**Background**

Operators of outdoor high-voltage substations send staff round the switchyard to read gauges, look for damage and find hot joints. They need a wheeled inspection robot that patrols alone with a visible-light and a thermal camera. They run and repair the machines themselves.

**Goals**

- Patrol at 1 m/s and turn round on a path 1 m wide.
- Run 5 hours per charge at 24 V and 150 W average draw.
- Carry two cameras of up to 1 kg each. Turn them through 360° within 12 s, and tilt them from 30° below level to 90° above.
- Keep the visible camera useful in rain and at night.
- When creeping at 0.2 m/s, stop within 15 mm of touching an obstacle.
- Let a fitter with hand tools change a wheel drive, camera or battery within an hour.
- Cost at most €9,000 to make, without cameras, at 200 a year.

**Constraints**

- At most 850 mm long, 500 mm wide, 900 mm high at any camera angle, and 70 kg. Ground clearance at least 45 mm.
- Withstand 300 N at one lifting point, and 200 N from a person leaning on either end, the aerial support or a camera housing.
- IP55.
- Emergency stop to ISO 13850, at least 0.6 m above ground.
- Existing yards have magnetic guide strips with RFID stations, 5.8 GHz radio and 4G. Docks charge from astern at 29.2 V, 8 A. Their sprung contacts are 24 mm apart and 98 mm above ground, on an arm that stays below 110 mm and reaches 120 mm under the robot.
- The maker has machining, moulding, sheet-metal, welding, painting and assembly departments. Regional suppliers offer castings, forgings, extrusions, gears, springs, printed parts and electronics.

---

**Turning on a one-metre path**

1. **Load cases.** I budget 60 kg, so each wheel carries 147 N. The other cases are 300 N on a handle and 200 N on a bumper end, the mast top or a camera hood.

2. **Four driven wheels, skid-steered.** With steered wheels at 30° lock, a 305 mm wheelbase gives a 528 mm radius, and the front corner sweeps a 1.76 m circle. Skid steering turns within 776 mm.

3. **Drive.** Turning on the spot needs more torque than driving.
   - Needed: 0.9 friction × 147 N × 0.64 (from track and wheelbase) = 85 N; × 0.13 m = 11 N m a wheel.
   - Given: a 150 W motor at 3,000 rpm has 0.48 N m; × 40 × 0.7 = 13 N m. I rate it at 12, with 18 peak.
   - 75 rpm on a 260 mm tyre is 1.02 m/s.

4. **Motors upright in the corners.** Two motors with brakes in line take 232 mm of the 247 mm between the motor plates. Even at the full 500 mm width, about 41 mm would remain for each gearbox. Right-angle reducers stand the motors up and leave the middle for the battery.

5. **Axle cartridges.** The tyre's middle is 21.5 mm outside the outer of two 6004 bearings, 22 mm apart. That bearing takes 147 × 43.5/22 = 291 N, plus 101 × 130/22 = 597 N from sideways scrub in a turn, against a static rating of about 5 kN. The reducer carries torque only. The steel hub sits on a 1:10 taper: 6 kN from its M6 screw holds about 39 N m at 0.12 friction, and a key backs it up.

6. **Wheels.** At 800 a year a gravity die for A356 is worthwhile, with 2° draft on the spoke gaps. Foam-filled tyres can't puncture, and a bolted bead ring releases them.

**A dry box that a fitter can open**

7. **Folded, welded 5052 sheet.** A moulded shell would need large tools for 200 a year and a separate frame under the head. The cost aim decides for sheet: a 3 mm folded tub with nose and tail, under a 1.9 mm faceted cover. Eight M5 screws hold the cover; four knobs open its middle lid without tools.

8. **Seals.** Flat rubber is squeezed from 1 to 0.8 mm, and the hull's foam from 4 to 2.8 mm. Most screws through outer walls stand on bonded seals. Flush studs hold units to the walls without open holes.

9. **Battery.** 25.6 V × 40 Ah = 1,024 Wh, or 6.8 hours at 150 W. It lies on the floor, low between the drives.

**Feeling a touch before pushing**

10. **Sprung bumpers.** Each apron slides 6 mm on two 11.9 mm rods in acetal blocks. A short land and slotted bores let it swing when a corner is struck. Two springs give 46 N at rest. Switches open after about 0.4 mm. With 40 ms delay and 6 m/s² braking, 0.2 m/s takes 8 + 3 = 11 mm. There are 5 mm of stroke and an 8 mm hollow in the rubber bar to absorb it. From full speed, the scanner and rangers must stop the robot.

**Aiming two cameras without holding current**

11. **One barrel each side of a central head.** The barrels share a tilt shaft, so they aim together, and each is centred on it. Two 1 kg cameras 60 mm ahead of the axis need 1.2 N m in tilt. With the barrels upright, a 25 m/s wind on one alone needs 375 Pa × 1.2 × 0.025 m² × 0.105 m = 1.2 N m in pan.

12. **Stepper, belt and worm on both axes.** Strain-wave servo drives would cost more and need brakes. A 4.1° worm holds itself. 0.2 N m × 2 × 50 × 0.4 = 8 N m peak, rated 5. Pan runs at 35°/s, tilt at 30°/s.

13. **Bearings.** Pan turns on one 40 × 65 × 10 crossed-roller bearing. 200 N on a hood tips it with up to 47 N m, or 2 × 47/0.0525 m = 1.8 kN on its rollers, against a static rating of about 10 kN. Tilt has two 6005 bearings. A slip ring carries the leads through pan; the hollow tilt shaft carries them to the barrels.

14. **Barrels and head shell.** One extruded 6063 trough serves both sides, turned end for end. The lid hooks in and takes two screws. The head is mostly air inside 4 mm walls, so it is investment cast, then machined at its rim, foot and seats.

15. **Rain and darkness.** The visible camera has a hood, a wiper with a pivoted blade, and a 6 W lamp. Each barrel has a demister and desiccant.

**Power, stopping and cables**

16. **Stop circuit.** One contact of each stop button opens the drive contactor; the other cuts the drivers' safe-torque input. Bumper switches also open the contactor, while computer and radio stay on. The button on the tail is in reach of a fitter at the wheels, but at 0.256 m it misses the least height of 0.6 m. A second one, in series with both of its contacts, therefore stands on the mast's back at 0.62 m, above the panel aerial. Its plug is pulled when the cover comes off, so the drives can't run then.

17. **Leads.** Four-millimetre leads feed the wheel drivers. CAN links the drivers, track sensors and battery; RS-485 and Ethernet go through the slip ring. Leads from the cover end in keyed plugs under the lid.

18. **Bought:** gear motors, drivers, battery, contactor, computer, radio, cameras, sensors, slip ring, steppers, worm wheels, bearings, seals, tyres and fasteners.

**Making**

- Hull, cover, pedestal, mast: laser-cut and folded, with 0.4 mm play where folded pieces nest; mostly welded, then powder-coated.
- Axles, hubs, spindle, shafts: turned, with bearing seats ground.
- Worms: case-hardened, with bearing seats ground and threads polished.
- Neck, head base and cover, barrel caps: milled 6061, with the head base's bearing and seal seats in one set-up.
- Bumper bars and guide gaskets: pressed EPDM. Flat gaskets: laser-cut.
- Cable guide: printed PA12, for its tube, shield and eye in one piece.

**Assembly and service**

1. Press the nuts that will be enclosed into their plates; weld and paint; press in the other studs and nuts.
2. Fit bumpers, sensors, charging block and tail controls.
3. Fit motor plates and gear motors from above, and axle cartridges from outside.
4. Strap in the battery; screw in the electronics tray.
5. Build the head and set both worm meshes with peel shims; add the barrels, then screw the head to the neck on the pedestal.
6. Bolt mast and pedestal to the cover, then the cover to the hull.
7. Fit the lid, hubs and wheels; test both channels of each stop button.

The slip ring comes out from below without opening the head.

**Check against the brief**

The model below doesn't yet have the three changes that this list calls for; all must be in it before release. The verdicts on turning, size and mass are for the model as it stands, and must be worked out again with them.

- Speed: 1.02 m/s on an unloaded tyre. Under load its rolling radius must stay above 127.3 mm, which is to be measured; otherwise the reducer's ratio must come down. Turning: met, 776 mm, with 11 N m a wheel against 18 peak.
- Running time: met, 6.8 h at 25.6 V nominal and 150 W.
- Camera load: met; 1.2 N m against 5.
- Pan: met, 10.3 s. However, the mast hides each camera's level view from about 7° to 33° off astern, on one side; the robot must turn.
- Tilt: met; hard stops at −33° and +93°.
- Rain and night use: to be tested.
- Touch stop: about 12 mm once the apron moves, which takes 46 N. The rubber bar may give only 3 mm before that; if tests show more, the bar must be stiffer or the springs softer.
- One-hour repairs: to be tested. The battery and the wheel drives are the weak cases: for both, the cover comes off with head and mast.
- Cost: not costed; it must be added up for 200 a year and held against the €9,000 before release. Sheet construction, worm drives and the shared trough serve it.
- Size: met, 739 × 432 mm, and 793 mm high at the worst camera angle. Clearance: 51 mm under the track sensors with unloaded tyres, which may settle by 6 mm; how far they do is to be measured.
- Mass: estimated 60 kg, to be weighed.
- 300 N lift: 38 MPa at the handle's foot, where 304 yields at 190 or more; cover welds to be tested.
- 200 N on the mast: missed, it tips the robot. 200 N × 0.694 m = 139 N m, against 589 N × 0.1525 m = 90 N m; a raised hood is higher still. The wheels must stand further apart both ways, mast and head lower, and ballast make up the rest: even 500 mm wide, with the tyres' middles 215 mm out, 60 kg holds 200 N only up to 589 N × 0.215 m / 200 N = 0.63 m, and a raised hood would be at 0.68 m without its 117 mm pedestal. Stance, length, width, mass and turning torque have to be worked out together. The 64 N m at the mast's foot is to be tested. On a bumper end: missed. At the worst place, 175 mm out along the bar, 418 N × 82 mm / 165 mm³ = 207 MPa in the rod, above the 190 MPa assured for annealed 303. The rods must be thicker or of stronger steel; the guide screws, at about 1,090 N each in acetal, and the welds are to be tested.
- 200 N on a camera hood: missed. At the worst angle it puts 200 N × 0.157 m = 31 N m on the tilt worm wheel, and a sideways push puts up to 41 N m on the pan wheel; each is rated at 20. I chose this to keep the head small; both worm drives must be sized for these loads, which makes it larger.
- IP55: to be tested.
- ISO 13850 height: met, 0.62 m, by the button on the mast. It must stay at least 0.6 m up when the mast is lowered. The stop circuit's performance level, at least PL c, has still to be calculated.
- Guide strip and radio: reading and range to be tested. Dock: contacts are at 98 mm, 24 mm apart and 96 mm in from the bumper's nose, within the arm's 120 mm reach; their port is fused at 10 A for the 8 A, and the arm has 115 mm under the bumper, all before the tyres settle under load; docking to be tested.

design.py (build123d, millimetres) builds the pieces and their assembly, and ends with product, the parts list, where each made piece names the folder of its shop programs. Part 1 of 5:

FILE: design.py
"""Wheeled substation inspection robot. It faces -x; its left side is -y."""

import math
from functools import cache

from build123d import *


# Stock sheet, plate and bar
THIN, SKIN, SHEET, PLATE, DECK, SLAB = 1.9, 2.28, 3.04, 4.76, 6.35, 9.53
BAR, HEAVY_BAR = 19.05, 22.225
RUBBER, GASKET = 1, 0.8  # EPDM sheet as cut, and its gap: squeezed 20%
FOAM, FOAM_GAP = 4, 2.8  # closed-cell foam as cut, and its gap: squeezed 30%
SEAL_T = 1  # steel ring of a bonded seal
NEST = 0.4  # play a side where folded or welded pieces go into each other; the screws spring the free walls in
EDGE_BREAK = 0.3  # brushed onto the cut edges of handled sheets that are too long for the tumbler

# Each ball bearing has one tight ring, and one that slides onto its seat against a shoulder
PRESS, SLIDE = 0.015, 0.01

# The head's lip seals are pressed through a lead-in against a shoulder; its O-rings pass the same lead-in
SEAL_STOP, SEAL_LEAD, SEAL_LEAD_ANGLE = 1, 1, 30
SEAL_FLARE = SEAL_LEAD * math.tan(math.radians(SEAL_LEAD_ANGLE))

# Threads: pitch (coarse, but fine for M12), clearance hole, counterbore for a cap head, countersink, hole for a clinch nut
PITCH = {2: 0.4, 3: 0.5, 4: 0.7, 5: 0.8, 6: 1, 8: 1.25, 10: 1.5, 12: 1}
CLEAR = {2: 2.4, 3: 3.4, 4: 4.5, 5: 5.5, 6: 6.6}
COUNTERBORE = {2: (4.2, 2.2), 3: (6, 3.2), 5: (9.5, 5.2 + SEAL_T), 6: (11, 6.5)}
COUNTERSINK = {3: 6.8, 4: 9, 6: 13.5}
KEY_W, KEY_DEPTH, HUB_KEYWAY = 5, 3, 2.3  # DIN 6885, 5 x 5; the head's shafts are hollow and take no larger key
CLINCH = {3: 4.2, 4: 5.4, 5: 6.4, 6: 8.7}

# Wheels
TYRE_D, TYRE_W, RIM_D, SEAT_D, BEAD_W = 260, 70, 190, 178, 56
WHEELBASE, AXLE_Z = 305, TYRE_D / 2
TREAD_BLOCKS, TREAD_DEPTH, TYRE_BORE = 44, 3, 174  # the bead is stretched onto its seat
SPOKES, SPOKE_W, SPOKE_GAP, SPOKE_DRAFT = 5, 8, 9, 2
RIM_LIP, RIM_FACE = 12, 16  # from the hub's face
WHEEL_PCD, WHEEL_PILOT, BEAD_PCD = 46, 30, 165

# Wheel drive, measured outward from the hull's side
HOUSING_SPIGOT, HOUSING_FLANGE, HOUSING_END = -9, 8, 38
DRIVE_PILOT, DRIVE_PCD, DRIVE_SQUARE, DRIVE_DEEP = 50, 70, 60, 62
AXLE_BEARING = (20, 42, 12)  # 6004
AXLE_CLIP = (44.5, 1.85)  # groove of DIN 472 42 x 1.75
AXLE_BEARINGS_AT, AXLE_SEAL_AT = (-4.5, 17.5), 30.5
AXLE_TAIL, AXLE_TAIL_D = -38, 15
TAPER_AT, AXLE_NOSE_D, TAPER = 38, 19.5, 1 / 10  # the end screw draws the hub onto the taper, which then holds 40 N m without its key
HUB_AT, HUB_L, HUB_SEAT, HUB_DRAW, HUB_RECESS = 39, 22, 20, 1, 24
HUB_WASHER_D, HUB_WASHER_T = 23.5, 5
DRIVE_KEY_AT, HUB_KEY_AT, HUB_KEY_L = -23, 48, 16
MOTOR_PLATE_SCREWS = [(-90, 0), (0, 30), (0, -30), (90, 0)]

# Cover: every facet leans in by COVER_RUN from the rim to the top
COVER_X, COVER_Y, COVER_NOSE_Y, COVER_SHOULDER_X = 273, 156, 103, 213
COVER_Z, COVER_TOP, COVER_RUN = 302, 369, 60
SLOPE = math.atan2(COVER_TOP - COVER_Z, COVER_RUN)
FRAME_TOP = COVER_Z + PLATE
FRONT_END, LID_X0, LID_X1, REAR_START, BULKHEAD_X, LID_TOP = -74, -65, 118, 120, 142, 340
RANGER_Z, RANGER_PITCH, RANGER_D, RANGER_L, CUP_D, CUP_L = 334, 55, 27, 12, 31.75, 28
REAR_RANGERS_Y = (-55, 55)
HANDLES_X, HANDLE_SPAN, HANDLE_Z, HANDLE_RISE, HANDLE_D, HANDLE_BEND = (-142, 205), 80, 320, 27, 9.525, 15
KNOBS_X, KNOB_Z, KNOB_FOOT = (-37, 90), 319, 14
SEAT_Y, LID_GASKET_Y, DOUBLER_W = 134, 148.5, 16
CLIPS, CLIP_Z = [(-172, -1), (-172, 1), (186, 1)], 354
COVER_LUGS_X, COVER_SCREW_Z, LUG_L, LUG_BEVEL = (-142, -30, 85, 205), 290, 30, (3.5, 2)
FRAME_WINDOW_Y, PAN_CABLE_D, POD_CABLE_D = 118, 50, 16
DRIVER_SLOT_L, DRIVER_SLOT_W = 34, 14  # in the frame, under the handles' screws
OUTLET_Y, OUTLET_W = 142, 12  # the rear drain's outlets lie outside the hull's gasket
POST_X, POST_Y = 131, 75
POD_X, POD_Y, POD_TOP, POD_L, POD_W, POD_WALL = 186, -114, 398, 57.15, 31.75, 4.76
POD_SCREW_EDGE = 3  # a screw in each corner of the pod's lid

# Hull
OVERHANG, HULL_BEND = 20, 4
FLOOR_Z = 76
HULL_X, HULL_Y, HULL_TOP = COVER_X - OVERHANG, COVER_Y - OVERHANG, COVER_Z - FOAM_GAP
INNER_Y, FLOOR_TOP = HULL_Y - SHEET, FLOOR_Z + SHEET

# Bumpers, measured from the hull's end wall
APRON_TOP, APRON_ROOT_Y, BUMPER_TRAVEL = 142, 92, 6
APRON_Z = APRON_TOP - PLATE
BAR_NOSE, BAR_TIP, BAR_Y, BAR_D, BAR_SHELF = 104, 60, 208, 25, 14
BAR_R = (BAR_Y**2 + (BAR_NOSE - BAR_TIP) ** 2) / (2 * (BAR_NOSE - BAR_TIP))
BAR_Z = APRON_TOP - 1 - BAR_D / 2
APRON_EDGE, BAR_RIM_AT, BAR_RIM_H = 2, 4, 16  # behind the middle of the bar's nose
BAR_HOLLOW_AT, BAR_HOLLOW_W, BAR_HOLLOW_TOP = -3, 8, 6  # the nose folds in by the hollow's width
GUIDE_Y, GUIDE_Z, GUIDE_D, GUIDE_L, GUIDE_H, GUIDE_SCREW_Y = 55, APRON_Z - HEAVY_BAR / 2, 12, 34, 28, 14
GUIDE_AT, GUIDE_W, GUIDE_STUD = SHEET + GASKET, 40, 10
GUIDE_LAND, GUIDE_FLOAT, GUIDE_SWAY, GUIDE_PORT, GUIDE_NOSE = 8.5, 0.4, 2, (14.2, 13.2), (10.2, 1.5)
LIP_BORE, LIP_L, LIP_ROOM = 10.9, 1.6, (19.8, 5)  # the gasket's lip is stretched 9% onto its rod
FOLD_D, FOLD_H, FOLD_WALL, FOLD_GAP = 19.6, 5.4, 0.8, 1.6
SPRING_L, SPRING_FREE, SPRING_D, SPRING_WIRE, SPRING_COILS, GUIDE_LUG_L = 42, 55, 17, 1.6, 9, 20  # 23 N each at rest, 33 N pushed home
SWITCH_TRAVEL, SWITCH_HELD = 1, 8  # at rest the plunger is held so far above the switch's holes; it changes over at 8.4
SWITCH_AT = GUIDE_L - SWITCH_HELD
SWITCH_HOLES = [(SWITCH_AT, side * 4.75) for side in (-1, 1)]  # 20 mm subminiature microswitch
SWITCH_COM, SWITCH_NO, SWITCH_NC = -8, 0, 8  # its tags

# In and on the hull
BATTERY = (220, 244, 119)
STRAP_W, STRAP_FOOT = 60, 26
STRAP_STUDS = [(sx * (BATTERY[0] / 2 + 18), sy * 16) for sx in (-1, 1) for sy in (-1, 1)]
TRAY_Z, TRAY_X, TRAY_SCREW_X, TRAY_SCREW_Z = 214, 116, 55, 232  # the screws lie between the tyres
TRAY_UNITS = {  # middle, size, half spacing of the four M3 holes
    "Computer": ((-60, -42), (104, 156, 46), (40, 65)),
    "Network switch": ((-72, 78), (80, 64, 28), (30, 24)),
    "Inertial unit": ((-9, 78), (36, 44, 22), (12, 16)),
}
SOCKETS = {"Computer": 6, "Network switch": 5, "Inertial unit": 1, "Wheel driver": 6}
PLUGS = {  # where each plug stands on its board
    "Power board": {"supply": (41, 38), "stop loop": (41, 20), "coil": (41, 4), "head": (41, -12), "radio": (41, -28), "mast stop": (41, -44), "release": (-2, 51),
                    "front bumper": (-28, 51), "rear bumper": (-15, 51), "torque off": (11, 51), "precharge": (25, 53),
                    "computer": (-41, -28), "scanner": (-41, -10), "switch": (-41, 8), "motion": (-41, 26)},
    "Motion board": {"supply": (-38, -22), "host": (-38, -3), "bus": (-38, 14), "rangers": (-10, 38), "lamps": (20, 38), "probe": (38, 14), "head": (38, -8), "astern": (38, -24)},
    "Head board": {"feed": (-23, -18), "barrels": (-23, 16), "pan motor": (8, 35), "tilt motor": (-8, 35), "pan encoder": (8, -35), "tilt encoder": (-8, -35)},
}
TRAY_BOARDS = {"Power board": ((56, -58), (100, 120)), "Motion board": ((60, 70), (90, 90))}
BOARD_T, BOARD_EDGE, BOARD_RISE = 1.6, 5, 10
DRIVER, DRIVER_Z, DRIVER_HOLES = (140, 80, 26), 222, (64, 18)
SCANNER_Z, SCANNER_HOLES, CHARGE_Z, CHARGE_Y, CHARGE_SCREW_Y, CHARGE_T = 118, 18, 98, 12, 31, 16
CONTACT_HOLE, CONTACT_GLAND, CONTACT_L = 6.1, (9.5, 1.2), 30  # the gland takes an O-ring 6 x 1.5
STOP_AT, MAIN_AT, SOCKET_AT, BREATHER_AT, RELEASE_AT = (-102, 256), (102, 256), (102, 200), (-102, 200), (0, 278)
CONTACTOR_Z, CONTACTOR_HOLES = 158, 28  # on the tail, where its coil's field is 3% of the guide strip's at the track sensor
TRACK_X, TRACK_SENSOR, TRACK_SCREW_Y, TRACK_PORT = 200, (30, 165, 24), 70, (0, -48)  # under the floor, fore and aft

# Pedestal
PAN_X = -145
PEDESTAL_L, PEDESTAL_Y, PEDESTAL_Z, PEDESTAL_TOP = 136, 62, COVER_TOP + DECK, 492
WING_Y, WING_Z0, WING_Z1, LAMPS_Y, LAMP_Z = 117, 421, 462, (-95, -55, 55, 95), 440
STATUS_Y, STATUS_Z, STATUS_HOLE = (35, 42, 49, 56), 456, 3.1  # the row of status lamps
PEDESTAL_SCREWS = [(sx * 45, sy * 42) for sx in (-1, 1) for sy in (-1, 1)]

# Mast
MAST_X0, MAST_X1, MAST_Y, MAST_TOP, CHANNEL_Y, CHANNEL_DEEP = 146, 204, 64, 694, 26, 13
MAST_SCREW_X, MAST_SCREWS_Z = 192, (398, 500, 560, 596, 675)
RADIO_X, RADIO_SCREWS_Z, MIC_Z = 168, (534, 669), 486
MAST_FOOT_SCREWS = [(x, y) for x in (163, 187) for y in (-44, 44)]
MAST_CABLE_X, MAST_CABLE_D, MAST_WELL_D, LEAD_X, LEAD_HOLE = 181, 25, 32, 178, 8
MAST_CABLES = [((0, -5), 3), ((0, 5), 4), ((6, 0), 3), ((-6, 0), 3)]  # place in the grommet and diameter
BOX_X, BOX_Z, BOX_L, BOX_W, BOX_H, BOX_SCREW_X, BOX_SCREW_Z = 184, 452, 32, 32, 54, 23, 17
BOX_FLANGE, BOX_END = 3, 6
PANEL_Z, PANEL, PANEL_HOLES, PANEL_LEAD = 520, (112, 122, 24), (35, 45), (-45, 68)
MAST_STOP_Z, MAST_STOP_BOX, MAST_STOP_HOLES = 620, (68, 68, 55), (26, 26)  # ISO 13850 asks for 600 or more
MAST_STOP_ENTRY = ((0, -22), 12, 3)  # place, diameter and length of the cable's entry, which goes through the mast's wall

# Neck and pan joint; heights above the ground
NECK_W, NECK_TOP, NECK_FLANGE, NECK_PCD, NECK_SPIGOT = 80, 535, 7, 90, 70
NECK_ROOM, NECK_ROOF, SPINDLE_PCD, SPINDLE_SPIGOT, SPINDLE_BORE, SLIP_RING_PCD = 66, 9, 54, 24, 18, 35
COLLAR_D, COLLAR_H = 70, 8
BASE_Z, BASE_T, BASE_EDGE = 544, 10, 4
PAN_BEARING, PAN_BEARING_Z, PAN_SEAL = (40, 65, 10), 553, (45, 58, 7)  # crossed rollers, both rings clamped
PAN_SEAL_RIM, PAN_SEAL_NOSE = 52, (43.5, 1.5)  # bore of the seal's shoulder, and the spindle's lead-in
PAN_WHEEL_Z = PAN_BEARING_Z + PAN_BEARING[2]
RETAINER_D, RETAINER_PCD, RETAINER_SCREWS, RETAINER_NIP = 84, 74, 8, 0.1
BASE_SCREWS, BASE_DOWELS = [(x, y) for x in (-70, 80) for y in (-45, 45)], [(-60, 0), (89, 0)]
ROTOR_D, ROTOR_FLAT, ROTOR_TOP, ROTOR_PLUG, ROTOR_SOCKET = 9, 3.5, 18, 8, (13, 16)  # the slip ring's keyed plug and its socket

# Head, about the tilt axis
TILT_Z, TILT_UP = 636, 25
HEAD_Y, HEAD_R, HEAD_FRONT, HEAD_REAR, CHIN_X, NAPE_X, HEAD_WALL, HEAD_FLOOR = 57, 59, -42, 48, -81, 97, 4, 8
HEAD_BOTTOM = BASE_Z + BASE_T - TILT_Z
HEAD_COVER_T, HEAD_EDGE, DOWEL_HOLE = 5, 0.8, 3.1
HEAD_SPLIT = HEAD_Y - HEAD_COVER_T  # the cover lies on the rim metal to metal
HEAD_CORD, CORD_GROOVE = 1.5, (2, 1.15)  # its O-ring is squeezed 23%
HEAD_BOSS = 6  # radius of the bosses for the cover's screws and dowels
HEAD_SCREWS = [(CHIN_X + HEAD_BOSS, -58), (HEAD_FRONT - HEAD_R + HEAD_BOSS, 0), (HEAD_FRONT, HEAD_R - HEAD_BOSS), (HEAD_REAR, HEAD_R - HEAD_BOSS), (HEAD_REAR + HEAD_R - HEAD_BOSS, 0), (NAPE_X - HEAD_BOSS, -58),
               (40, HEAD_BOTTOM + HEAD_BOSS), (-32, HEAD_BOTTOM + HEAD_BOSS)]
HEAD_DOWELS = [(x, HEAD_BOTTOM + HEAD_BOSS) for x in (-55, 62)]
CHIN_PANEL, CHIN_PANEL_Z = (46, 18, 0.5), -69  # sunk for the name plate
TILT_BEARING, TILT_BEARING_Y, TILT_SEAL, TILT_BOSS_D = (25, 47, 12), 37.5, (25, 40, 5), 56  # 6005
TILT_SEAL_RIM, TILT_SEAL_NOSE = 36, (22.5, 3)  # bore of the seal's shoulder, and the shaft's lead-in to DIN 3760
TILT_WHEEL_Y, TILT_BORE, TILT_END_D, TILT_RING_Y, TILT_WINDOW_Y, TILT_WINDOW = -29, 12, 20, 33, 12, (23, 10)
TILT_STOPS = (-33, 93)  # from level; the controller keeps 3 degrees off each
STOP_D, STOP_R, STOP_Y, STOP_TURN, STOP_DOWEL_L, STOP_PIN_L, STOP_PIN_DEEP = 6, 33, 29, 70, 28, 20, 8
STOP_HOLE, STOP_OVER = STOP_D - PRESS, 0.008  # the stops' seats are reamed under size, and their m6 pins are over it
TILT_SHIM, TILT_FLAT, TILT_LAND_D, RING_GROOVE = 0.3, 8.3, 21.8, (19.7, 2)  # groove for an O-ring 19.5 x 1.5
HEAD_BOARD_AT, HEAD_BOARD, HEAD_BOARD_Y = (61, -10), (56, 80), 48
READER_TURN = 235

# Worm drive of pan and tilt
MODULE, TEETH, WORM_D, WORM_L, PRESSURE = 1.25, 50, 17.5, 26, math.radians(20)
WORM_BACKLASH, WHEEL_BACKLASH = 0.09, 0.03  # together 0.1 module: they allow 0.16 of run-out and of the worm's warp in hardening
LEAD, GEAR_D = math.pi * MODULE, TEETH * MODULE
CENTRES = (GEAR_D + WORM_D) / 2
GEAR_FACE, GEAR_RIM_D, GEAR_HUB, GEAR_HUB_D, GEAR_BORE, NUT_H = 12, 66, 14, 46, 30, 7
WORM_BEARING, WORM_SHOULDER, WORM_ACCESS, WORM_SHIM = (8, 22, 7), 20, 18, 0.5  # 608
BLOCK_HALF, BLOCK_FRONT, BLOCK_BACK, BLOCK_END, BLOCK_TAIL = 14, 13, 24, WORM_SHOULDER + WORM_BEARING[2], -30
BLOCK_FOOT, BLOCK_STEP, SHOULDER_H, SHOULDER_W = 17, 8, 2.5, 4.5  # the foot's step lies against a shoulder, which squares the worm
MESH_SHIM, MESH_SHIM_L = 0.5, 44  # between the two; it is peeled until the tightest place of the mesh keeps 0.05 of backlash, and again after wear
BLOCK_SCREW_X, BLOCK_SCREWS_Z, BRACKET_SCREWS, READER_SCREW = 19, (10, -22), [(17.5, -7), (17.5, 7)], 5
NEMA_SIDE, NEMA_HOLES, NEMA_PILOT, NEMA_L, NEMA_SHAFT = 42.3, 31, 22, 40, 24
BELT_PITCH, MOTOR_TEETH, WORM_TEETH, BELT_CENTRES = 2, 20, 40, 48.58  # for a belt of 79 teeth
STEPPER_AT = (20, math.sqrt(BELT_CENTRES**2 - 20**2))
PULLEY_END = BLOCK_END + NEMA_SHAFT
NUT_PITCH, RELIEF_D = 1.5, 27.5  # KM6 lock nut, M30
RING_D, RING_BORE, RING_T, READER_GAP, WHEEL_KEY_AT = 40, 28, 4, 0.4, 11.5
READER_NOSE = (1.5, 5)  # from the read head's foot
PAN_WORM_Z = PAN_WHEEL_Z + GEAR_HUB + GEAR_FACE / 2
PAN_PAD_Z = PAN_WORM_Z - BLOCK_FOOT

# Cable guide, about the tilt axis
TUBE_D, TUBE_BORE, SHIELD_Z, SHIELD_T = 16.4, 12, -32, 3
EYE_AT, EYE_BORE, EYE_L = (31.5, -10, 42), 9, 9
CABLE_GUIDE_SCREWS_Y = (18, 26)

# Barrels, about the tilt axis: z forward, y up
BARREL_Y, BARREL_HALF, BARREL_R, BARREL_KEEL, BARREL_KEEL_W, BARREL_CHINE, BARREL_SEAM = 105, 120, 46, -50, 44, -21, 12
TROUGH_WALL, SHAFT_WALL, LID_WALL, SEAM_GAP = 3.8, 6.5, 2.5, 1
SEAM_TOP = 16  # the lid's foot; the seam toward the head is 4 higher, so that metal stays over the shaft's bore
SEAM_LIP, HOOK_TOP, HOOK_PLAY, LID_AJAR = 1.6, 14, 0.3, 8  # the lid hooks under the outboard rim
STRIP_W, SEAM_FOAM, STRIP_GAP = 5, 3, 2.1  # the seams' foam strips as cut, and their gap: squeezed 30%
LID_SCREWS, LID_SCREW_SEAT, LID_SCREW_WELL = [(-36, z) for z in (-45, 45)], -26, 7.5  # they draw it down beside the head
TROUGH_SHELF, LID_RIB = (-30, -21), (-32, 21, 33)  # these two take the screws
TROUGH_PORTS, LID_PORTS = [(-35, -26), (35, -26)], [(-36.5, 28), (36.5, 28)]
CAP_AT, CAP_T, REAR_CAP_T, HOOD_LOW, HOOD_HIGH, HOOD_WALL = BARREL_HALF + GASKET, 8.5, 11, 2, 16, 2.5
REAR_CAP_R, REAR_CAP_WALL = 3, 3
HOOD_ANGLE = math.atan2(HOOD_HIGH - HOOD_LOW, BARREL_SEAM + BARREL_R - BARREL_CHINE)
WINDOW_Y, WINDOW_D, WINDOW_T, LENS_D = 5, 58, 3, 40
WIPER_AT, WIPER_L, WIPER_PARK, WIPER_GAP, WIPER_SCREW, WIPER_BORE = (-34, -7), 56, 14, 3, 5, 3.1
ARM_HUB_D, ARM_HUB_L, ARM_SCREW, ARM_HOLE, WIPER_SWEEP = 12, 8, 3.8, 2.2, 85
HUB_EAR, HUB_TAIL, HUB_TAIL_AT, HUB_LUG_W = 7, 10.5, -45, 5  # at park; ear and tail meet one pin at the two ends of the sweep
WIPER_PIN, WIPER_PIN_R, WIPER_PIN_DEEP = (3, 12), 8, 6
MAGNET, PARK_SWITCH, PARK_SKIN = (3, 3), (4, 20), 1.5  # at park the magnet in the tail gives 15 mT through the cap
LEAF_T, LEAF_W, LEAF_KNEE, LEAF_BEND, LEAF_DROP, LEAF_FREE, LEAF_EYE, LEAF_CURL = 0.38, 4, 8, 2, 6, 6, 1.55, 290  # bent 6 degrees further than it sits: 1.2 N on the blade
BLADE_L, BLADE_LIP, BLADE_ROOT, BLADE_PRESS, CARRIER_W, CARRIER_H, BLADE_PIN = 42, 2, (1.2, 1.3), 0.1, 3.5, 2.3, (3, 8)
WIPER_PIN_HOLE, BLADE_PIN_HOLE = WIPER_PIN[0] - PRESS, BLADE_PIN[0] - PRESS  # reamed under size, since only the fit keeps these m6 pins in
WIPER_GLAND = (4.6, 1.2)  # for an O-ring 3 x 1
SPOT_D, SPOT_L, SPOT_Y, SPOT_FRONT, SPOT_SCREWS_Z, SPOT_CABLE_Z = 42, 115, 82, 95, (15, 60), -48
REFLECTOR_L, EMITTER_D = 18, 12
CLAMP_T, CLAMP_SCREWS, PINCH_Z, CLAMP_FLAT, SLIT = 13, [(-25, 6), (-25, -12), (31, -11)], 18, TILT_FLAT + 0.2, 2
TROUGH_BORE, CLAMP_PILOT = 22, 1.5
SLED_POSTS, SLED_RISE = [(x, z) for x in (-12, 12) for z in (-70, 70)], 20
SLED_Y = BARREL_KEEL + TROUGH_WALL + SLED_RISE
CAMERA_SCREWS_Z, CODEC_SCREWS_Z = (35, 62), (-45, -95)

CENTRED = (Align.CENTER, Align.CENTER, Align.MIN)
SIDES = (-1, 1)


# ---------------------------------------------------------------- features that many pieces share
def plane(origin, z, x=None):
    """The plane through origin whose normal is z; x is +X unless the normal lies that way."""
    z = Vector(z).normalized()
    x = Vector(x or ((1, 0, 0) if abs(z.X) < 0.5 else (0, 1, 0)))
    return Plane(origin, x - z * x.dot(z), z)


def polar(d, count, start=0):
    return [(d / 2 * math.cos(a), d / 2 * math.sin(a)) for a in (math.radians(start + 360 * k / count) for k in range(count))]


def corners(a, b, about=(0, 0)):
    return [(about[0] + sa * a, about[1] + sb * b) for sa in SIDES for sb in SIDES]


def board_holes(size, about=(0, 0)):
    return corners(size[0] / 2 - BOARD_EDGE, size[1] / 2 - BOARD_EDGE, about)


def turned(profile):
    """A solid of revolution about z from (radius, z) points."""
    with BuildPart() as body:
        with BuildSketch(Plane.XZ):
            Polygon(*profile, align=None)
        revolve(axis=Axis.Z)
    return body.part


def steps(stages, edge=0.5):
    """Profile points of (diameter, from, to) stages along z, with a lead-in on each outward corner."""
    points = []
    for k, (d, z0, z1) in enumerate(stages):
        before, after = (stages[j][0] if 0 <= j < len(stages) else 0 for j in (k - 1, k + 1))
        c0, c1 = (min(edge, (d - other) / 4) for other in (before, after))
        points += [(d / 2 - c0, z0), (d / 2, z0 + c0)] if c0 > 0.2 else [(d / 2, z0)]
        points += [(d / 2, z1 - c1), (d / 2 - c1, z1)] if c1 > 0.2 else [(d / 2, z1)]
    return points


def cut(face, spots, profile):
    tool = turned(profile)
    add([face.location * Pos(*spot) * tool for spot in spots], mode=Mode.SUBTRACT)


def holes(face, spots, d, depth, counterbore=None, countersink=0, lead=0):
    """Plain holes into the face; a counterbore is (diameter, depth)."""
    mouth = [(d / 2, 0)]
    if counterbore:
        mouth = [(counterbore[0] / 2, 0), (counterbore[0] / 2, -counterbore[1]), (d / 2, -counterbore[1])]
    elif countersink or lead:
        wide = countersink or d + 2 * lead
        mouth = [(wide / 2, 0), (d / 2, (d - wide) / 2)]
    cut(face, spots, [(0, 0), *mouth, (d / 2, -depth), (0, -depth)])


def tapped(face, spots, m, depth):
    """Blind threads: the core hole runs three pitches further and ends in the drill's point."""
    core, floor = round(m - PITCH[m], 1) / 2, depth + 3 * PITCH[m]
    cut(face, spots, [(0, 0), (m / 2, 0), (m / 2, -depth), (core, -depth), (core, -floor), (0, -floor - core * math.tan(math.radians(20)))])


def keyseat(d, z, length, width=KEY_W, depth=KEY_DEPTH):
    """A DIN 6885 keyway, or a slot of that shape, in a shaft along z, on its +x side."""
    with BuildSketch(plane((d / 2 - depth, 0, z), (1, 0, 0), (0, 0, 1))) as seat:
        SlotOverall(length, width)
    extrude(seat.sketch, depth + 1, mode=Mode.SUBTRACT)


def block(x0, x1, y0, y1, z0, z1, mode=Mode.ADD):
    with Locations(((x0 + x1) / 2, (y0 + y1) / 2, z0)):
        Box(x1 - x0, y1 - y0, z1 - z0, align=CENTRED, mode=mode)


def rod(d, z0, z1, spots=((0, 0),), mode=Mode.ADD):
    with Locations(*[(x, y, z0) for x, y in spots]):
        Cylinder(d / 2, z1 - z0, align=CENTRED, mode=mode)


def raise_from(face, sketch, amount, mode=Mode.ADD, taper=0):
    extrude(face * sketch, amount, dir=face.z_dir, mode=mode, taper=taper)


def outline(points, radius=0):
    """A polygon with rounded corners; a third number gives a corner its own radius."""
    with BuildSketch() as shape:
        Polygon(*[p[:2] for p in points], align=None)
        for p in points:
            if r := p[2] if len(p) > 2 else radius:
                fillet(shape.vertices().sort_by_distance((*p[:2], 0))[0], r)
    return shape.sketch


def slab(x0, x1, y0, y1, radius=2):
    return outline([(x0, y0), (x1, y0), (x1, y1), (x0, y1)], radius)


def mirrored(half):
    """The points of one half (second coordinate positive), then their mirror images."""
    return [*half, *[(p[0], -p[1], *p[2:]) for p in reversed(half)]]


def folded(line, t, r):
    """Section of a bent sheet: one face follows the line, the metal lies to its left, r is the inside radius."""
    ways = [(Vector(b) - Vector(a)).normalized() for a, b in zip(line, line[1:])]
    lefts = [Vector(-w.Y, w.X) for w in ways]
    near, far = [], []
    for k, p in enumerate(line):
        a, b = lefts[max(k - 1, 0)], lefts[min(k, len(lefts) - 1)]
        q, turn = Vector(p) + (a + b) * (t / (1 + a.dot(b))), a.cross(b).Z
        near.append((*p, r + t * (turn > 0) if abs(turn) > 1e-6 else 0))
        far.append((q.X, q.Y, r + t * (turn < 0) if abs(turn) > 1e-6 else 0))
    return outline(near + far[::-1])


def break_edges(sheet, t, size, but=lambda edge: False):
    """Chamfers both sides of the cut outline of a sheet t thick. Size 0 leaves it as the laser cuts it."""
    across = lambda edge: abs(edge.length - t) < 0.01
    cut_faces = [face for face in sheet.faces() if any(map(across, face.edges()))]
    if size:
        chamfer([e for face in cut_faces for e in face.edges() if not across(e) and not but(e)], size)


def inset_at(z, under=0):
    """How far the cover's outside, or a surface under it, lies inside its rim at height z."""
    return (z - COVER_Z) / math.tan(SLOPE) + under / math.sin(SLOPE)


def plan(inset):
    """The +y half of the cover's outline, moved in: nose corner, shoulder, tail corner."""
    turn = math.atan2(COVER_X - COVER_SHOULDER_X, COVER_Y - COVER_NOSE_Y)
    nose = (inset - COVER_X, COVER_NOSE_Y - inset * math.tan(turn / 2))
    return [nose, (inset * math.tan(math.pi / 4 - turn / 2) - COVER_SHOULDER_X, COVER_Y - inset), (COVER_X - inset, COVER_Y - inset)]


def flank(x, side, z, under=0):
    """The plane of the cover's side facet at a place on it, or so far under it."""
    normal = Vector(0, side * math.sin(SLOPE), math.cos(SLOPE))
    return plane(Vector(x, side * (COVER_Y - inset_at(z)), z) - normal * under, normal)


def ranger_axes():
    """Where each ranger looks through the inside of the skirt; z points out, y up."""
    (nx, ny), (sx, sy), _ = plan(inset_at(RANGER_Z, THIN))
    ahead = [((nx, k * RANGER_PITCH), (-1, 0)) for k in (-1, 0, 1)]
    aslant = [(((nx + sx) / 2, side * (ny + sy) / 2), (ny - sy, side * (sx - nx))) for side in SIDES]
    astern = [((-nx, y), (1, 0)) for y in REAR_RANGERS_Y]
    return [plane((*p, RANGER_Z), (*way, 0), (-way[1], way[0], 0)) for p, way in ahead + aslant + astern]


def hull_side(side):
    return plane((0, side * HULL_Y, 0), (0, side, 0), (-side, 0, 0))


def hull_end(end):
    return plane((end * HULL_X, 0, 0), (end, 0, 0), (0, end, 0))


# ---------------------------------------------------------------- hull
TUB_START = plan(OVERHANG)[1][0] + 2.1
DRIVER_SPOTS = corners(*DRIVER_HOLES, (0, DRIVER_Z))
GUIDE_SPOTS = [(side * GUIDE_Y, GUIDE_Z) for side in SIDES]
GUIDE_SCREWS = [(y + side * GUIDE_SCREW_Y, z) for y, z in GUIDE_SPOTS for side in SIDES]
CONTACTOR_STUDS = [(side * CONTACTOR_HOLES, CONTACTOR_Z) for side in SIDES]
TRACK_SPOTS = [(0, side * TRACK_SCREW_Y) for side in SIDES]
TRACK_SCREWS = corners(TRACK_X, TRACK_SCREW_Y)


def make_tub(edge_break=EDGE_BREAK):
    """Floor and both sides in one fold."""
    (nx, ny), (sx, sy), _ = plan(OVERHANG + SHEET)
    relief = INNER_Y - HULL_BEND - 2
    with BuildPart() as tub:
        section = folded([(-HULL_Y, HULL_TOP), (-HULL_Y, FLOOR_Z), (HULL_Y, FLOOR_Z), (HULL_Y, HULL_TOP)], SHEET, HULL_BEND)
        raise_from(Plane.YZ.offset(TUB_START), section, HULL_X - SHEET - TUB_START)
        if edge_break:  # the rim and the outer front edges; the others are roots of the welds to nose and tail
            front = tub.faces().sort_by(Axis.X)[0].edges().filter_by(Axis.Z).group_by(lambda edge: abs(edge.center().Y))[-1]
            chamfer([*tub.edges().filter_by(Axis.X).group_by(Axis.Z)[-1], *front], edge_break)
        tongue = mirrored([(nx, ny, HULL_BEND), (nx + (sx - nx) * (relief - ny) / (sy - ny), relief), (TUB_START, relief)])
        raise_from(Plane.XY.offset(FLOOR_Z), outline(tongue), SHEET)
        block(TUB_START, TUB_START + 1, -relief, relief, FLOOR_Z, FLOOR_TOP)  # the floor runs on unbroken into its tongue
        for side in SIDES:
            wall = hull_side(side)
            for x in (-WHEELBASE / 2, WHEELBASE / 2):
                holes(wall, [(x, AXLE_Z)], DRIVE_PILOT + 0.6, SHEET)
                holes(wall, [(x + u, AXLE_Z + v) for u, v in polar(DRIVE_PCD, 4, 45)], CLEAR[5], SHEET)
            holes(wall, [(x, AXLE_Z + z) for x, z in MOTOR_PLATE_SCREWS], CLEAR[6], SHEET)
            holes(wall, [(s * TRAY_SCREW_X, TRAY_SCREW_Z) for s in SIDES], CLEAR[4], SHEET)
            holes(wall, [(-side * x, COVER_SCREW_Z) for x in COVER_LUGS_X], CLEAR[5], SHEET)
        floor = Plane.XY.offset(FLOOR_TOP)
        holes(floor, STRAP_STUDS, 6, SHEET)  # flush clinch studs keep the floor closed
        holes(floor, TRACK_SCREWS, CLEAR[4], SHEET)
        holes(floor, [(s * TRACK_X, TRACK_PORT[1]) for s in SIDES], SCANNER_PORT, SHEET)  # the track sensors' cables
    return tub.part


def end_wall_holes(wall):
    with BuildSketch(wall) as ports:  # the rods swing sideways in these
        with Locations(*GUIDE_SPOTS):
            SlotOverall(*GUIDE_PORT)
    extrude(ports.sketch, -SHEET, mode=Mode.SUBTRACT)
    holes(wall, GUIDE_SCREWS, CLEAR[4], SHEET)
    holes(wall, DRIVER_SPOTS, 4, SHEET)  # flush clinch studs


def make_nose():
    (nx, ny), (sx, sy), _ = plan(OVERHANG)
    with BuildPart() as nose:
        raise_from(Plane.XY.offset(FLOOR_Z), folded([(sx, sy), (nx, ny), (nx, -ny), (sx, -sy)], SHEET, HULL_BEND), HULL_TOP - FLOOR_Z)
        end_wall_holes(hull_end(-1))
        holes(hull_end(-1), [(s * SCANNER_HOLES, SCANNER_Z) for s in SIDES], CLEAR[4], SHEET)
        holes(hull_end(-1), [(0, SCANNER_Z)], SCANNER_PORT, SHEET)  # the scanner's cable
    return nose.part


def make_tail():
    wall = hull_end(1)
    with BuildPart() as tail:
        round_ = HULL_BEND + SHEET
        raise_from(wall, outline([(-HULL_Y, FLOOR_Z, round_), (HULL_Y, FLOOR_Z, round_), (HULL_Y, HULL_TOP), (-HULL_Y, HULL_TOP)]), -SHEET)
        end_wall_holes(wall)
        holes(wall, [STOP_AT, MAIN_AT], 22.3, SHEET)  # IEC 60947-5-1 panel holes
        holes(wall, [SOCKET_AT, RELEASE_AT], 16.2, SHEET)  # M16 socket and brake release button
        holes(wall, [BREATHER_AT], 12.2, SHEET)  # M12 breather
        holes(wall, CONTACTOR_STUDS, 4, SHEET)  # flush clinch studs
        holes(wall, [(s * CHARGE_SCREW_Y, CHARGE_Z) for s in SIDES], CLEAR[4], SHEET)
        raise_from(wall, Pos(0, CHARGE_Z) * charge_window(), -SHEET, Mode.SUBTRACT)
    return tail.part


def make_motor_plate():
    """Ties both drives of a side together; its bores centre the axle housings on the reducers."""
    top, reach = Plane.XY.offset(SLAB), WHEELBASE / 2 + 42
    with BuildPart() as plate:
        raise_from(Plane.XY, slab(-reach, reach, -44, 44, 10), SLAB)
        for s in SIDES:
            holes(top, [(s * WHEELBASE / 2, 0)], DRIVE_PILOT, SLAB, lead=0.5)
            holes(top, [(s * WHEELBASE / 2 + x, y) for x, y in polar(DRIVE_PCD, 4, 45)], CLEAR[5], SLAB)
            raise_from(top, slab(s * 45 - 30, s * 45 + 30, -24, 24, 10), -SLAB, Mode.SUBTRACT)
        holes(top, MOTOR_PLATE_SCREWS, 6, SLAB)
    return plate.part


def make_battery_strap():
    x, top = BATTERY[0] / 2 + 0.5 + THIN, BATTERY[2] + 2 * FOAM_GAP + THIN
    with BuildPart() as strap:
        line = [(x + STRAP_FOOT, THIN), (x, THIN), (x, top), (-x, top), (-x, THIN), (-x - STRAP_FOOT, THIN)]
        raise_from(Plane.XZ.offset(-STRAP_W / 2), folded(line, THIN, 2), STRAP_W)
        holes(Plane.XY.offset(THIN), STRAP_STUDS, CLEAR[6], THIN)
    return strap.part


def make_battery_pad():
    with BuildPart() as pad:
        raise_from(Plane.XY, slab(-100, 100, -STRAP_W / 2, STRAP_W / 2, 5), FOAM)
    return pad.part


def make_tray():
    y, top = INNER_Y - NEST, Plane.XY.offset(THIN)
    with BuildPart() as tray:
        raise_from(Plane.YZ.offset(-TRAY_X), folded([(-y, 28), (-y, 0), (y, 0), (y, 28)], THIN, 2), 2 * TRAY_X)
        for side in SIDES:
            holes(plane((0, side * y, TRAY_SCREW_Z - TRAY_Z), (0, side, 0)), [(s * TRAY_SCREW_X, 0) for s in SIDES], CLINCH[4], THIN)
        for middle, _, spacing in TRAY_UNITS.values():
            holes(top, corners(*spacing, middle), CLEAR[3], THIN)
        for middle, size in TRAY_BOARDS.values():
            holes(top, board_holes(size, middle), CLINCH[3], THIN)
    return tray.part


CHARGE_SCREWS, SCANNER_SPOTS = ([(s * half, 0) for s in SIDES] for half in (CHARGE_SCREW_Y, SCANNER_HOLES))
SCANNER_BACK, SCANNER_PORT = (-25, 25, -14, 16, 3), 14


def charge_face():
    return slab(-38, 38, -16, 16, 5)


def charge_window():
    return slab(-CHARGE_Y - 11, CHARGE_Y + 11, -11, 11, 6)


def make_charge_block():
    with BuildPart() as insulator:
        raise_from(Plane.XY, charge_face(), CHARGE_T)
        holes(Plane.XY.offset(CHARGE_T), [(s * CHARGE_Y, 0) for s in SIDES], CONTACT_HOLE, CHARGE_T, CONTACT_GLAND)
        tapped(plane((0, 0, 0), (0, 0, -1)), CHARGE_SCREWS, 4, 10)
    return insulator.part


def flat_gasket(face, opening, screws):
    with BuildPart() as gasket:
        raise_from(Plane.XY, face - opening, RUBBER)
        holes(Plane.XY.offset(RUBBER), screws, CLEAR[4], RUBBER)
    return gasket.part


def make_charge_gasket():
    return flat_gasket(charge_face(), charge_window(), CHARGE_SCREWS)


def make_scanner_gasket():
    return flat_gasket(slab(*SCANNER_BACK), Circle(SCANNER_PORT / 2), SCANNER_SPOTS)


def track_face():
    x, y = TRACK_SENSOR[0] / 2, TRACK_SENSOR[1] / 2
    return slab(-x, x, -y, y, 3)


def make_track_gasket():
    return flat_gasket(track_face(), Pos(*TRACK_PORT) * Circle(SCANNER_PORT / 2), TRACK_SPOTS)


def make_charge_contact():
    """A copper button on an M6 stud, for the dock's sprung arm."""
    with BuildPart() as contact:
        add(turned([(0, -CONTACT_L), *steps([(6, -CONTACT_L, 0), (18, 0, 4)], 0.8), (0, 4)]))
    return contact.part


# ---------------------------------------------------------------- wheel drive
def make_axle_housing():
    bore, stop = (AXLE_BEARING[1] + SLIDE) / 2, AXLE_BEARINGS_AT[1] + AXLE_BEARING[2]
    groove, deep, wide = AXLE_BEARINGS_AT[0], AXLE_CLIP[0] / 2, AXLE_CLIP[1]
    with BuildPart() as housing:
        outside = steps([(DRIVE_PILOT - 0.03, HOUSING_SPIGOT, 0), (88, 0, HOUSING_FLANGE), (54, HOUSING_FLANGE, HOUSING_END)])
        inside = [(18, HOUSING_END), (17.5, HOUSING_END - 0.5), (17.5, stop), (bore, stop), (bore, groove), (deep, groove), (deep, groove - wide), (bore, groove - wide), (bore, HOUSING_SPIGOT + 0.5), (bore + 0.5, HOUSING_SPIGOT)]
        add(turned(outside + inside))
        holes(Plane.XY.offset(HOUSING_FLANGE), polar(DRIVE_PCD, 4, 45), CLEAR[5], HOUSING_FLANGE)
    return housing.part


AXLE_SEAT = AXLE_BEARING[0] + 0.01  # k6, ground


def taper_d(z):
    return AXLE_NOSE_D - (z - TAPER_AT) * TAPER


def make_axle():
    seat, (inner, outer), end = AXLE_SEAT, AXLE_BEARINGS_AT, HUB_AT + HUB_SEAT - HUB_DRAW
    with BuildPart() as axle:
        stages = [(AXLE_TAIL_D - 0.03, AXLE_TAIL, -8), (seat, -8, inner + AXLE_BEARING[2]), (25, inner + AXLE_BEARING[2], outer), (seat, outer, TAPER_AT)]
        nose = [(seat / 2, TAPER_AT - 0.3), (AXLE_NOSE_D / 2, TAPER_AT), (taper_d(end - 0.5) / 2, end - 0.5), (taper_d(end) / 2 - 0.5, end)]
        add(turned([(0, AXLE_TAIL), *steps(stages)[:-2], *nose, (0, end)]))
        keyseat(AXLE_TAIL_D, DRIVE_KEY_AT, 20)
        keyseat(taper_d(HUB_KEY_AT), HUB_KEY_AT, HUB_KEY_L)
        tapped(Plane.XY.offset(end), [(0, 0)], 6, 12)
    return axle.part


def make_hub():
    bore, end = lambda z: taper_d(HUB_AT + z) / 2, HUB_L + 3
    with BuildPart() as hub:
        outside = steps([(30, 0, HUB_L - 8), (60, HUB_L - 8, HUB_L), (WHEEL_PILOT - 0.04, HUB_L, end)])
        add(turned(outside + [(HUB_RECESS / 2, end), (HUB_RECESS / 2, HUB_SEAT), (bore(HUB_SEAT), HUB_SEAT), (bore(0.5), 0.5), (bore(0) + 0.5, 0)]))
        block(0, taper_d(HUB_KEY_AT) / 2 + HUB_KEYWAY, -KEY_W / 2, KEY_W / 2, 0, end, Mode.SUBTRACT)  # DIN 6885 keyway
        holes(Plane.XY.offset(HUB_L), polar(WHEEL_PCD, SPOKES, 36), 6, 8)
    return hub.part


def make_hub_washer():
    """Thick enough to stay flat over the hub's bore; the countersink centres it on its screw."""
    with BuildPart() as washer:
        rod(HUB_WASHER_D, 0, HUB_WASHER_T)
        holes(Plane.XY.offset(HUB_WASHER_T), [(0, 0)], CLEAR[6], HUB_WASHER_T, countersink=COUNTERSINK[6])
    return washer.part


RIM_END, RIM_INSIDE, SPOKE_BACK, PILOT_DEEP = RIM_LIP - BEAD_W, SEAT_D / 2 - 5.5, 3, 5
WHEEL_FACE = [(SEAT_D / 2, RIM_FACE), (SEAT_D / 2 - 7, RIM_FACE - 3), (31, RIM_FACE - 1), (15, RIM_FACE - 1), (12, RIM_FACE + 1), (0, RIM_FACE + 1)]
WHEEL_BACK = [(RIM_INSIDE + 1.5, RIM_END), (RIM_INSIDE, SPOKE_BACK), (33, SPOKE_BACK), (31, 0)]


def spoke_gaps():
    """Cuts five windows between the spoke pairs and a slot in each pair, opening outward by the draft."""
    half, pitch = SPOKE_GAP / 2 + SPOKE_W, math.pi / SPOKES
    apex = half / math.sin(pitch)
    with BuildSketch() as window:
        Polygon((apex, 0), *[(apex + 120 * math.cos(pitch), s * 120 * math.sin(pitch)) for s in SIDES], align=None)
        Circle(RIM_INSIDE - 0.3, mode=Mode.INTERSECT)
        fillet(window.vertices().sort_by(Axis.X)[0], 14)
        fillet(window.vertices().group_by(Axis.X)[-1], 4)
    with BuildSketch() as slot:
        with Locations((56, 0)):
            SlotOverall(38, SPOKE_GAP)
    for shape, start in ((window.sketch, 180 / SPOKES), (slot.sketch, 0)):
        with BuildPart() as gap:
            extrude(Plane.XY.offset(RIM_FACE + 5) * shape, -(RIM_FACE + 5.5 - SPOKE_BACK), taper=SPOKE_DRAFT)
        add([Rot(0, 0, start + 360 * k / SPOKES) * gap.part for k in range(SPOKES)], mode=Mode.SUBTRACT)


def bead_ribs(past=0):
    rib = turned([(0, RIM_END - past), (4.5, RIM_END - past), (4.5, RIM_END), (6, SPOKE_BACK + 1), (0, SPOKE_BACK + 1)])
    add([Pos(*spot) * rib for spot in polar(BEAD_PCD, SPOKES)])


def wheel_outline():
    seat, lip, pilot = SEAT_D / 2, RIM_D / 2, WHEEL_PILOT / 2
    return [(0, PILOT_DEEP), (pilot, PILOT_DEEP), (pilot, 0.5), (pilot + 0.5, 0), *WHEEL_BACK[::-1], (seat - 0.8, RIM_END), (seat, RIM_END + 0.8), (seat, RIM_LIP),
            (lip, RIM_LIP), (lip, RIM_FACE - 1), (lip - 1, RIM_FACE), *WHEEL_FACE]


def make_wheel():
    """Gravity die casting with five twin spokes; lip, tyre seat and hub face are turned."""
    with BuildPart() as wheel:
        add(turned(wheel_outline()))
        bead_ribs()
        spoke_gaps()
        holes(Plane.XY.offset(RIM_FACE - 1), polar(WHEEL_PCD, SPOKES, 36), CLEAR[6], RIM_FACE, COUNTERBORE[6])
        tapped(plane((0, 0, RIM_END), (0, 0, -1)), polar(BEAD_PCD, SPOKES), 4, 9)
    return wheel.part


def make_bead_ring():
    with BuildPart() as ring:
        rod(RIM_D, 0, PLATE)
        rod(BEAD_PCD - 15, 0, PLATE, mode=Mode.SUBTRACT)
        holes(Plane.XY.offset(PLATE), polar(BEAD_PCD, SPOKES), CLEAR[4], PLATE)
    return ring.part


# ---------------------------------------------------------------- bumpers: the hull's wall is at x = 0, the bumper on -x
BAR_SWEEP = math.degrees(math.asin(BAR_Y / BAR_R))
BAR_RIM_SWEEP = BAR_SWEEP - 1  # rim and hollow stop short of the bar's ends
BAR_AXIS = Axis((BAR_R - BAR_NOSE, 0, 0), (0, 0, 1))


def make_apron(edge_break=EDGE_BREAK):
    centre, edge, clear = BAR_R - BAR_NOSE, BAR_R - APRON_EDGE, TYRE_D / 2 + WHEELBASE / 2 - HULL_X + BUMPER_TRAVEL + 3
    with BuildPart() as apron:
        with BuildSketch() as blank:
            add(outline(mirrored([(-150, BAR_Y - 2), (-clear - 2, BAR_Y - 2, 4), (-clear, 146, 30), (-BUMPER_TRAVEL, APRON_ROOT_Y, 30)])))
            with Locations((centre, 0)):
                Circle(edge, mode=Mode.INTERSECT)
        extrude(amount=PLATE)
        break_edges(apron, PLATE, edge_break)
    return apron.part


def along_bar(section, sweep):
    """A section, drawn about the middle of the bar's nose, swept both ways along the bar's arc."""
    with BuildPart() as body:
        revolve(Plane.XZ * Pos(-BAR_NOSE, 0) * section, BAR_AXIS, sweep)
        mirror(about=Plane.XZ)
    return body.part


def make_apron_rim():
    """Rolled strip under the apron's edge, at the bar's height: it backs the bar's nose and keeps the bar from rolling off."""
    top = APRON_Z - BAR_Z
    return along_bar(slab(BAR_RIM_AT, BAR_RIM_AT + SHEET, top - BAR_RIM_H, top, 0), BAR_RIM_SWEEP)

def bar_groove():
    foot = APRON_Z - BAR_Z - BAR_RIM_H
    return along_bar(slab(BAR_RIM_AT, BAR_RIM_AT + SHEET, foot, BAR_D, 0), BAR_RIM_SWEEP + 0.1)


def bar_hollow():
    near, far, draft = BAR_HOLLOW_AT - BAR_HOLLOW_W / 2, BAR_HOLLOW_AT + BAR_HOLLOW_W / 2, 0.3
    return along_bar(outline([(near - draft, -BAR_D), (far + draft, -BAR_D), (far, BAR_HOLLOW_TOP, 3), (near, BAR_HOLLOW_TOP, 3)]), BAR_RIM_SWEEP)


def make_bumper_bar():
    """Round-nosed rubber bar, hollow from below; it is pushed up onto the apron's rim and bonded to both its sides."""
    with BuildSketch() as section:
        Circle(BAR_D / 2)
        Rectangle(BAR_SHELF, BAR_D, align=(Align.MIN, Align.CENTER))
        add(slab(APRON_EDGE, BAR_D, APRON_Z - BAR_Z, BAR_D, 0), mode=Mode.SUBTRACT)
        add(slab(BAR_RIM_AT + SHEET, BAR_D, 0, BAR_D, 0), mode=Mode.SUBTRACT)  # room for the rim's weld
    with BuildPart() as bar:
        add(along_bar(section.sketch, BAR_SWEEP))
        add([bar_groove(), bar_hollow()], mode=Mode.SUBTRACT)
    return bar.part


def make_guide_lug():
    with BuildPart() as lug:
        Box(HEAVY_BAR, HEAVY_BAR, GUIDE_LUG_L, align=CENTRED)
        holes(Plane.XY.offset(GUIDE_LUG_L), [(0, 0)], GUIDE_STUD, GUIDE_LUG_L)
    return lug.part


GUIDE_ROD_L, GUIDE_RELIEF = SPRING_L + GUIDE_AT + GUIDE_L, 7.8


def make_guide_rod():
    """Its nose opens the gasket's lip."""
    d, (tip, lead) = GUIDE_D - 0.1, GUIDE_NOSE
    with BuildPart() as guide:
        shank = steps([(GUIDE_STUD, -16, -2.5), (GUIDE_RELIEF, -2.5, 0), (d, 0, GUIDE_ROD_L)], 0.4)[:-2]
        add(turned([(0, -16), *shank, (d / 2, GUIDE_ROD_L - lead), (tip / 2, GUIDE_ROD_L), (0, GUIDE_ROD_L)]))
        tapped(Plane.XY.offset(GUIDE_ROD_L), [(0, 0)], 5, 10)
    return guide.part


BLOCK_SPOTS = [(s * GUIDE_SCREW_Y, 0) for s in SIDES]


def guide_face():
    return slab(-GUIDE_W / 2, GUIDE_W / 2, -GUIDE_H / 2, GUIDE_H / 2, 2)


def make_guide_block():
    """The bore is a level slot, narrowest at a short land: struck at a corner, the bumper swings 3 degrees about its far rod and doesn't bind."""
    wall = plane((0, 0, 0), (-1, 0, 0))
    with BuildPart() as guide:
        raise_from(wall, guide_face(), -GUIDE_L)
        for float_, start in ((GUIDE_FLOAT, 0), (GUIDE_SWAY, GUIDE_LAND)):
            with BuildSketch(wall.offset(-start)):
                SlotCenterToCenter(2 * float_, GUIDE_D)
            extrude(amount=start - GUIDE_L, mode=Mode.SUBTRACT)
        holes(wall, [(0, 0)], *LIP_ROOM)  # centres the gasket's fold, and holds the grease
        chamfer([edge for edge in guide.edges().filter_by_position(Axis.X, LIP_ROOM[1] - 0.01, LIP_ROOM[1] + 0.01) if edge.length < 2 * GUIDE_D], 0.5)
        tapped(wall, BLOCK_SPOTS, 4, 10)
        tapped(Plane.XY.offset(GUIDE_H / 2), SWITCH_HOLES, 2, 6.3)
    return guide.part


def make_guide_gasket():
    """The flange seals the block to the wall. The lip hangs on a thin fold, so it follows the rod 1 to any side; it runs in silicone grease."""
    r, wide = FOLD_D / 2, 2 * FOLD_WALL + FOLD_GAP
    inner, bend, flange = r - wide, wide / 2 - 0.1, flat_gasket(guide_face(), Circle(r - FOLD_WALL), BLOCK_SPOTS)
    with BuildPart() as gasket:
        add(flange)
        with BuildSketch(Plane.XZ) as section:
            add(folded([(r, 0), (r, FOLD_H), (inner, FOLD_H), (inner, RUBBER)], FOLD_WALL, bend - FOLD_WALL))
            Polygon((inner, RUBBER), (inner, RUBBER + LIP_L), (LIP_BORE / 2, RUBBER + LIP_L), (LIP_BORE / 2, RUBBER + LIP_L / 2), (LIP_BORE / 2 + LIP_L / 2, RUBBER), align=None)
        revolve(section.sketch, Axis.Z)
    return gasket.part


def make_bumper_spring():
    with BuildPart() as spring:
        rod(SPRING_D, 0, SPRING_L)
        rod(SPRING_D - 2 * SPRING_WIRE, 0, SPRING_L, mode=Mode.SUBTRACT)
    return spring.part


# ---------------------------------------------------------------- cover
FRAME_INSET, TOP_INSET = inset_at(FRAME_TOP, THIN), COVER_RUN + THIN * math.sin(SLOPE)
HANDLE_FEET_X = [x + s * HANDLE_SPAN / 2 for x in HANDLES_X for s in SIDES]


def skirt(x0, x1):
    """The cover's facets between two stations, folded from one strip."""
    with BuildPart() as form:
        for z, inset in ((COVER_Z, 0), (COVER_TOP, COVER_RUN)):
            with BuildSketch(Plane.XY.offset(z)):
                Polygon(*mirrored(plan(inset))[::-1], align=None)
        loft(ruled=True)
        fillet([e for e in form.edges() if e.bounding_box().size.Z > 1], 2 + THIN)
        block(x0, x1, -2 * COVER_Y, 2 * COVER_Y, 0, 2 * COVER_TOP, Mode.INTERSECT)
    return Solid.thicken(Shell([f for f in form.faces() if 0.1 < f.normal_at().Z < 0.9]), -THIN)


def skirt_holes(ahead, edge_break):
    for side in SIDES:
        for x in HANDLE_FEET_X:
            if (x < 0) == ahead:
                holes(flank(x, side, HANDLE_Z), [(0, 0)], CLEAR[5], THIN)
    for x, side in CLIPS:
        if (x < 0) == ahead:
            holes(flank(x, side, CLIP_Z), [(0, 0)], CLEAR[4], THIN)
    for axis in ranger_axes():
        if (axis.origin.X < 0) == ahead:
            normal = axis.z_dir * math.sin(SLOPE) + Vector(0, 0, math.cos(SLOPE))
            with BuildSketch() as opening:
                Ellipse(RANGER_D / 2, RANGER_D / 2 / math.sin(SLOPE))
            raise_from(Plane(axis.origin - normal, axis.x_dir, normal), opening.sketch, THIN + 2, Mode.SUBTRACT)
            if edge_break:
                chamfer(edges(Select.LAST).sort_by(Axis(axis.origin, normal))[-1], edge_break)


def break_skirt(sheet, size):
    """The upper rim is broken outside only: its inner edge is the root of the top plate's weld."""
    break_edges(sheet, THIN, size, but=lambda edge: edge.center().Z > COVER_TOP - THIN)
    if size:
        split(bisect_by=Plane.XY.offset(COVER_TOP - size * math.cos(SLOPE)), keep=Keep.BOTTOM)


def make_front_skirt(edge_break=EDGE_BREAK):
    with BuildPart() as front:
        add(skirt(-2 * COVER_X, FRONT_END))
        break_skirt(front, edge_break)
        skirt_holes(True, edge_break)
    return front.part


def make_rear_skirt(edge_break=EDGE_BREAK):
    with BuildPart() as rear:
        add(skirt(REAR_START, 2 * COVER_X))
        break_skirt(rear, edge_break)
        skirt_holes(False, edge_break)
        holes(flank(POD_X, -1, POD_Z), [(0, 0)], POD_CABLE_D, THIN)  # the probe's cable
    return rear.part


def make_cover_frame():
    """Base plate of the cover. Its cross bars are the floors of the drains at both ends of the lid."""
    (nx, ny), (sx, sy), (tx, y) = plan(COVER_Y - FRAME_WINDOW_Y)
    edge = plan(FRAME_INSET)
    last_slot = HULL_X - SHEET - DRIVER_SLOT_W / 2  # the gasket keeps its whole land on the tail's rim
    with BuildPart() as frame:
        with BuildSketch():
            add(outline(mirrored(edge), 4))
            add(outline(mirrored([(nx, ny), (sx, sy), (FRONT_END - 10, y)]), 6), mode=Mode.SUBTRACT)
            add(slab(LID_X0 + 10, LID_X1 - 10, -y, y, 6), mode=Mode.SUBTRACT)
            add(slab(BULKHEAD_X + 8, tx + 10, -y, y, 6), mode=Mode.SUBTRACT)
            with Locations(*[(min(x, last_slot), s * (y - 2)) for x in HANDLE_FEET_X for s in SIDES]):  # room for the driver on the handles' screws
                SlotOverall(DRIVER_SLOT_L, DRIVER_SLOT_W, rotation=90, mode=Mode.SUBTRACT)
            with Locations(*[((REAR_START + BULKHEAD_X) / 2, s * COVER_Y) for s in SIDES]):  # the rear drain runs off under the skirt
                SlotOverall(2 * (COVER_Y - OUTLET_Y), OUTLET_W, rotation=90, mode=Mode.SUBTRACT)
        extrude(amount=PLATE)
    return frame.part


def make_hull_gasket():
    with BuildPart() as gasket:
        raise_from(Plane.XY, outline(mirrored(plan(OVERHANG - 4)), 4), FOAM)
        raise_from(Plane.XY, outline(mirrored(plan(OVERHANG + SHEET)), 1), FOAM, Mode.SUBTRACT)
    return gasket.part


def lug_section():
    """The bevel leads the cover into the tub."""
    high, deep = LUG_BEVEL
    return outline([(-BAR / 2, -SLAB), (BAR / 2, -SLAB), (BAR / 2, 0), (high - BAR / 2, 0), (-BAR / 2, -deep)])


def make_cover_lug():
    with BuildPart() as lug:
        raise_from(Plane.YZ.offset(-LUG_L / 2), lug_section(), LUG_L)
        holes(Plane.XY, [(0, COVER_SCREW_Z - COVER_Z + BAR / 2)], 5, SLAB)
    return lug.part


def make_front_top():
    nose, shoulder, _ = plan(TOP_INSET)
    top = Plane.XY.offset(SHEET)
    with BuildPart() as plate:
        raise_from(Plane.XY, outline(mirrored([(*nose, 3), (*shoulder, 3), (FRONT_END, shoulder[1])])), SHEET)
        holes(top, [(PAN_X + x, y) for x, y in PEDESTAL_SCREWS], CLEAR[6], SHEET)
        holes(top, [(PAN_X, 0)], PAN_CABLE_D, SHEET)
    return plate.part


def make_rear_top():
    x, y = plan(TOP_INSET)[2]
    top = Plane.XY.offset(SHEET)
    with BuildPart() as plate:
        raise_from(Plane.XY, outline(mirrored([(REAR_START, y), (x, y, 3)])), SHEET)
        holes(top, MAST_FOOT_SCREWS, CLEAR[5], SHEET)
        holes(top, [(MAST_CABLE_X, 0)], MAST_CABLE_D, SHEET)
    return plate.part


def gable(foot, top, chamfer=0):
    """Outline across the inside of the cover, between two heights."""
    low, high = (COVER_Y - inset_at(z, THIN) for z in (foot, top))
    return outline([(-low, foot), (low, foot), (high, top, chamfer), (-high, top, chamfer)])


def make_bulkhead():
    with BuildPart() as wall:
        raise_from(Plane.XY, gable(FRAME_TOP, COVER_TOP - SHEET), THIN)
    return wall.part


def make_lid(edge_break=EDGE_BREAK):
    y = COVER_Y - inset_at(LID_TOP)
    with BuildPart() as lid:
        raise_from(Plane.YZ.offset(LID_X0), folded([(COVER_Y, COVER_Z), (y, LID_TOP), (-y, LID_TOP), (-COVER_Y, COVER_Z)], THIN, 2), LID_X1 - LID_X0)
        break_edges(lid, THIN, edge_break)
        for side in SIDES:
            for x in KNOBS_X:
                holes(flank(x, side, KNOB_Z), [(0, 0)], CLEAR[5], THIN)
    return lid.part


def make_lid_end():
    with BuildPart() as end:
        raise_from(Plane.XY, gable(FRAME_TOP + FOAM_GAP, LID_TOP - THIN, 2), THIN)
    return end.part
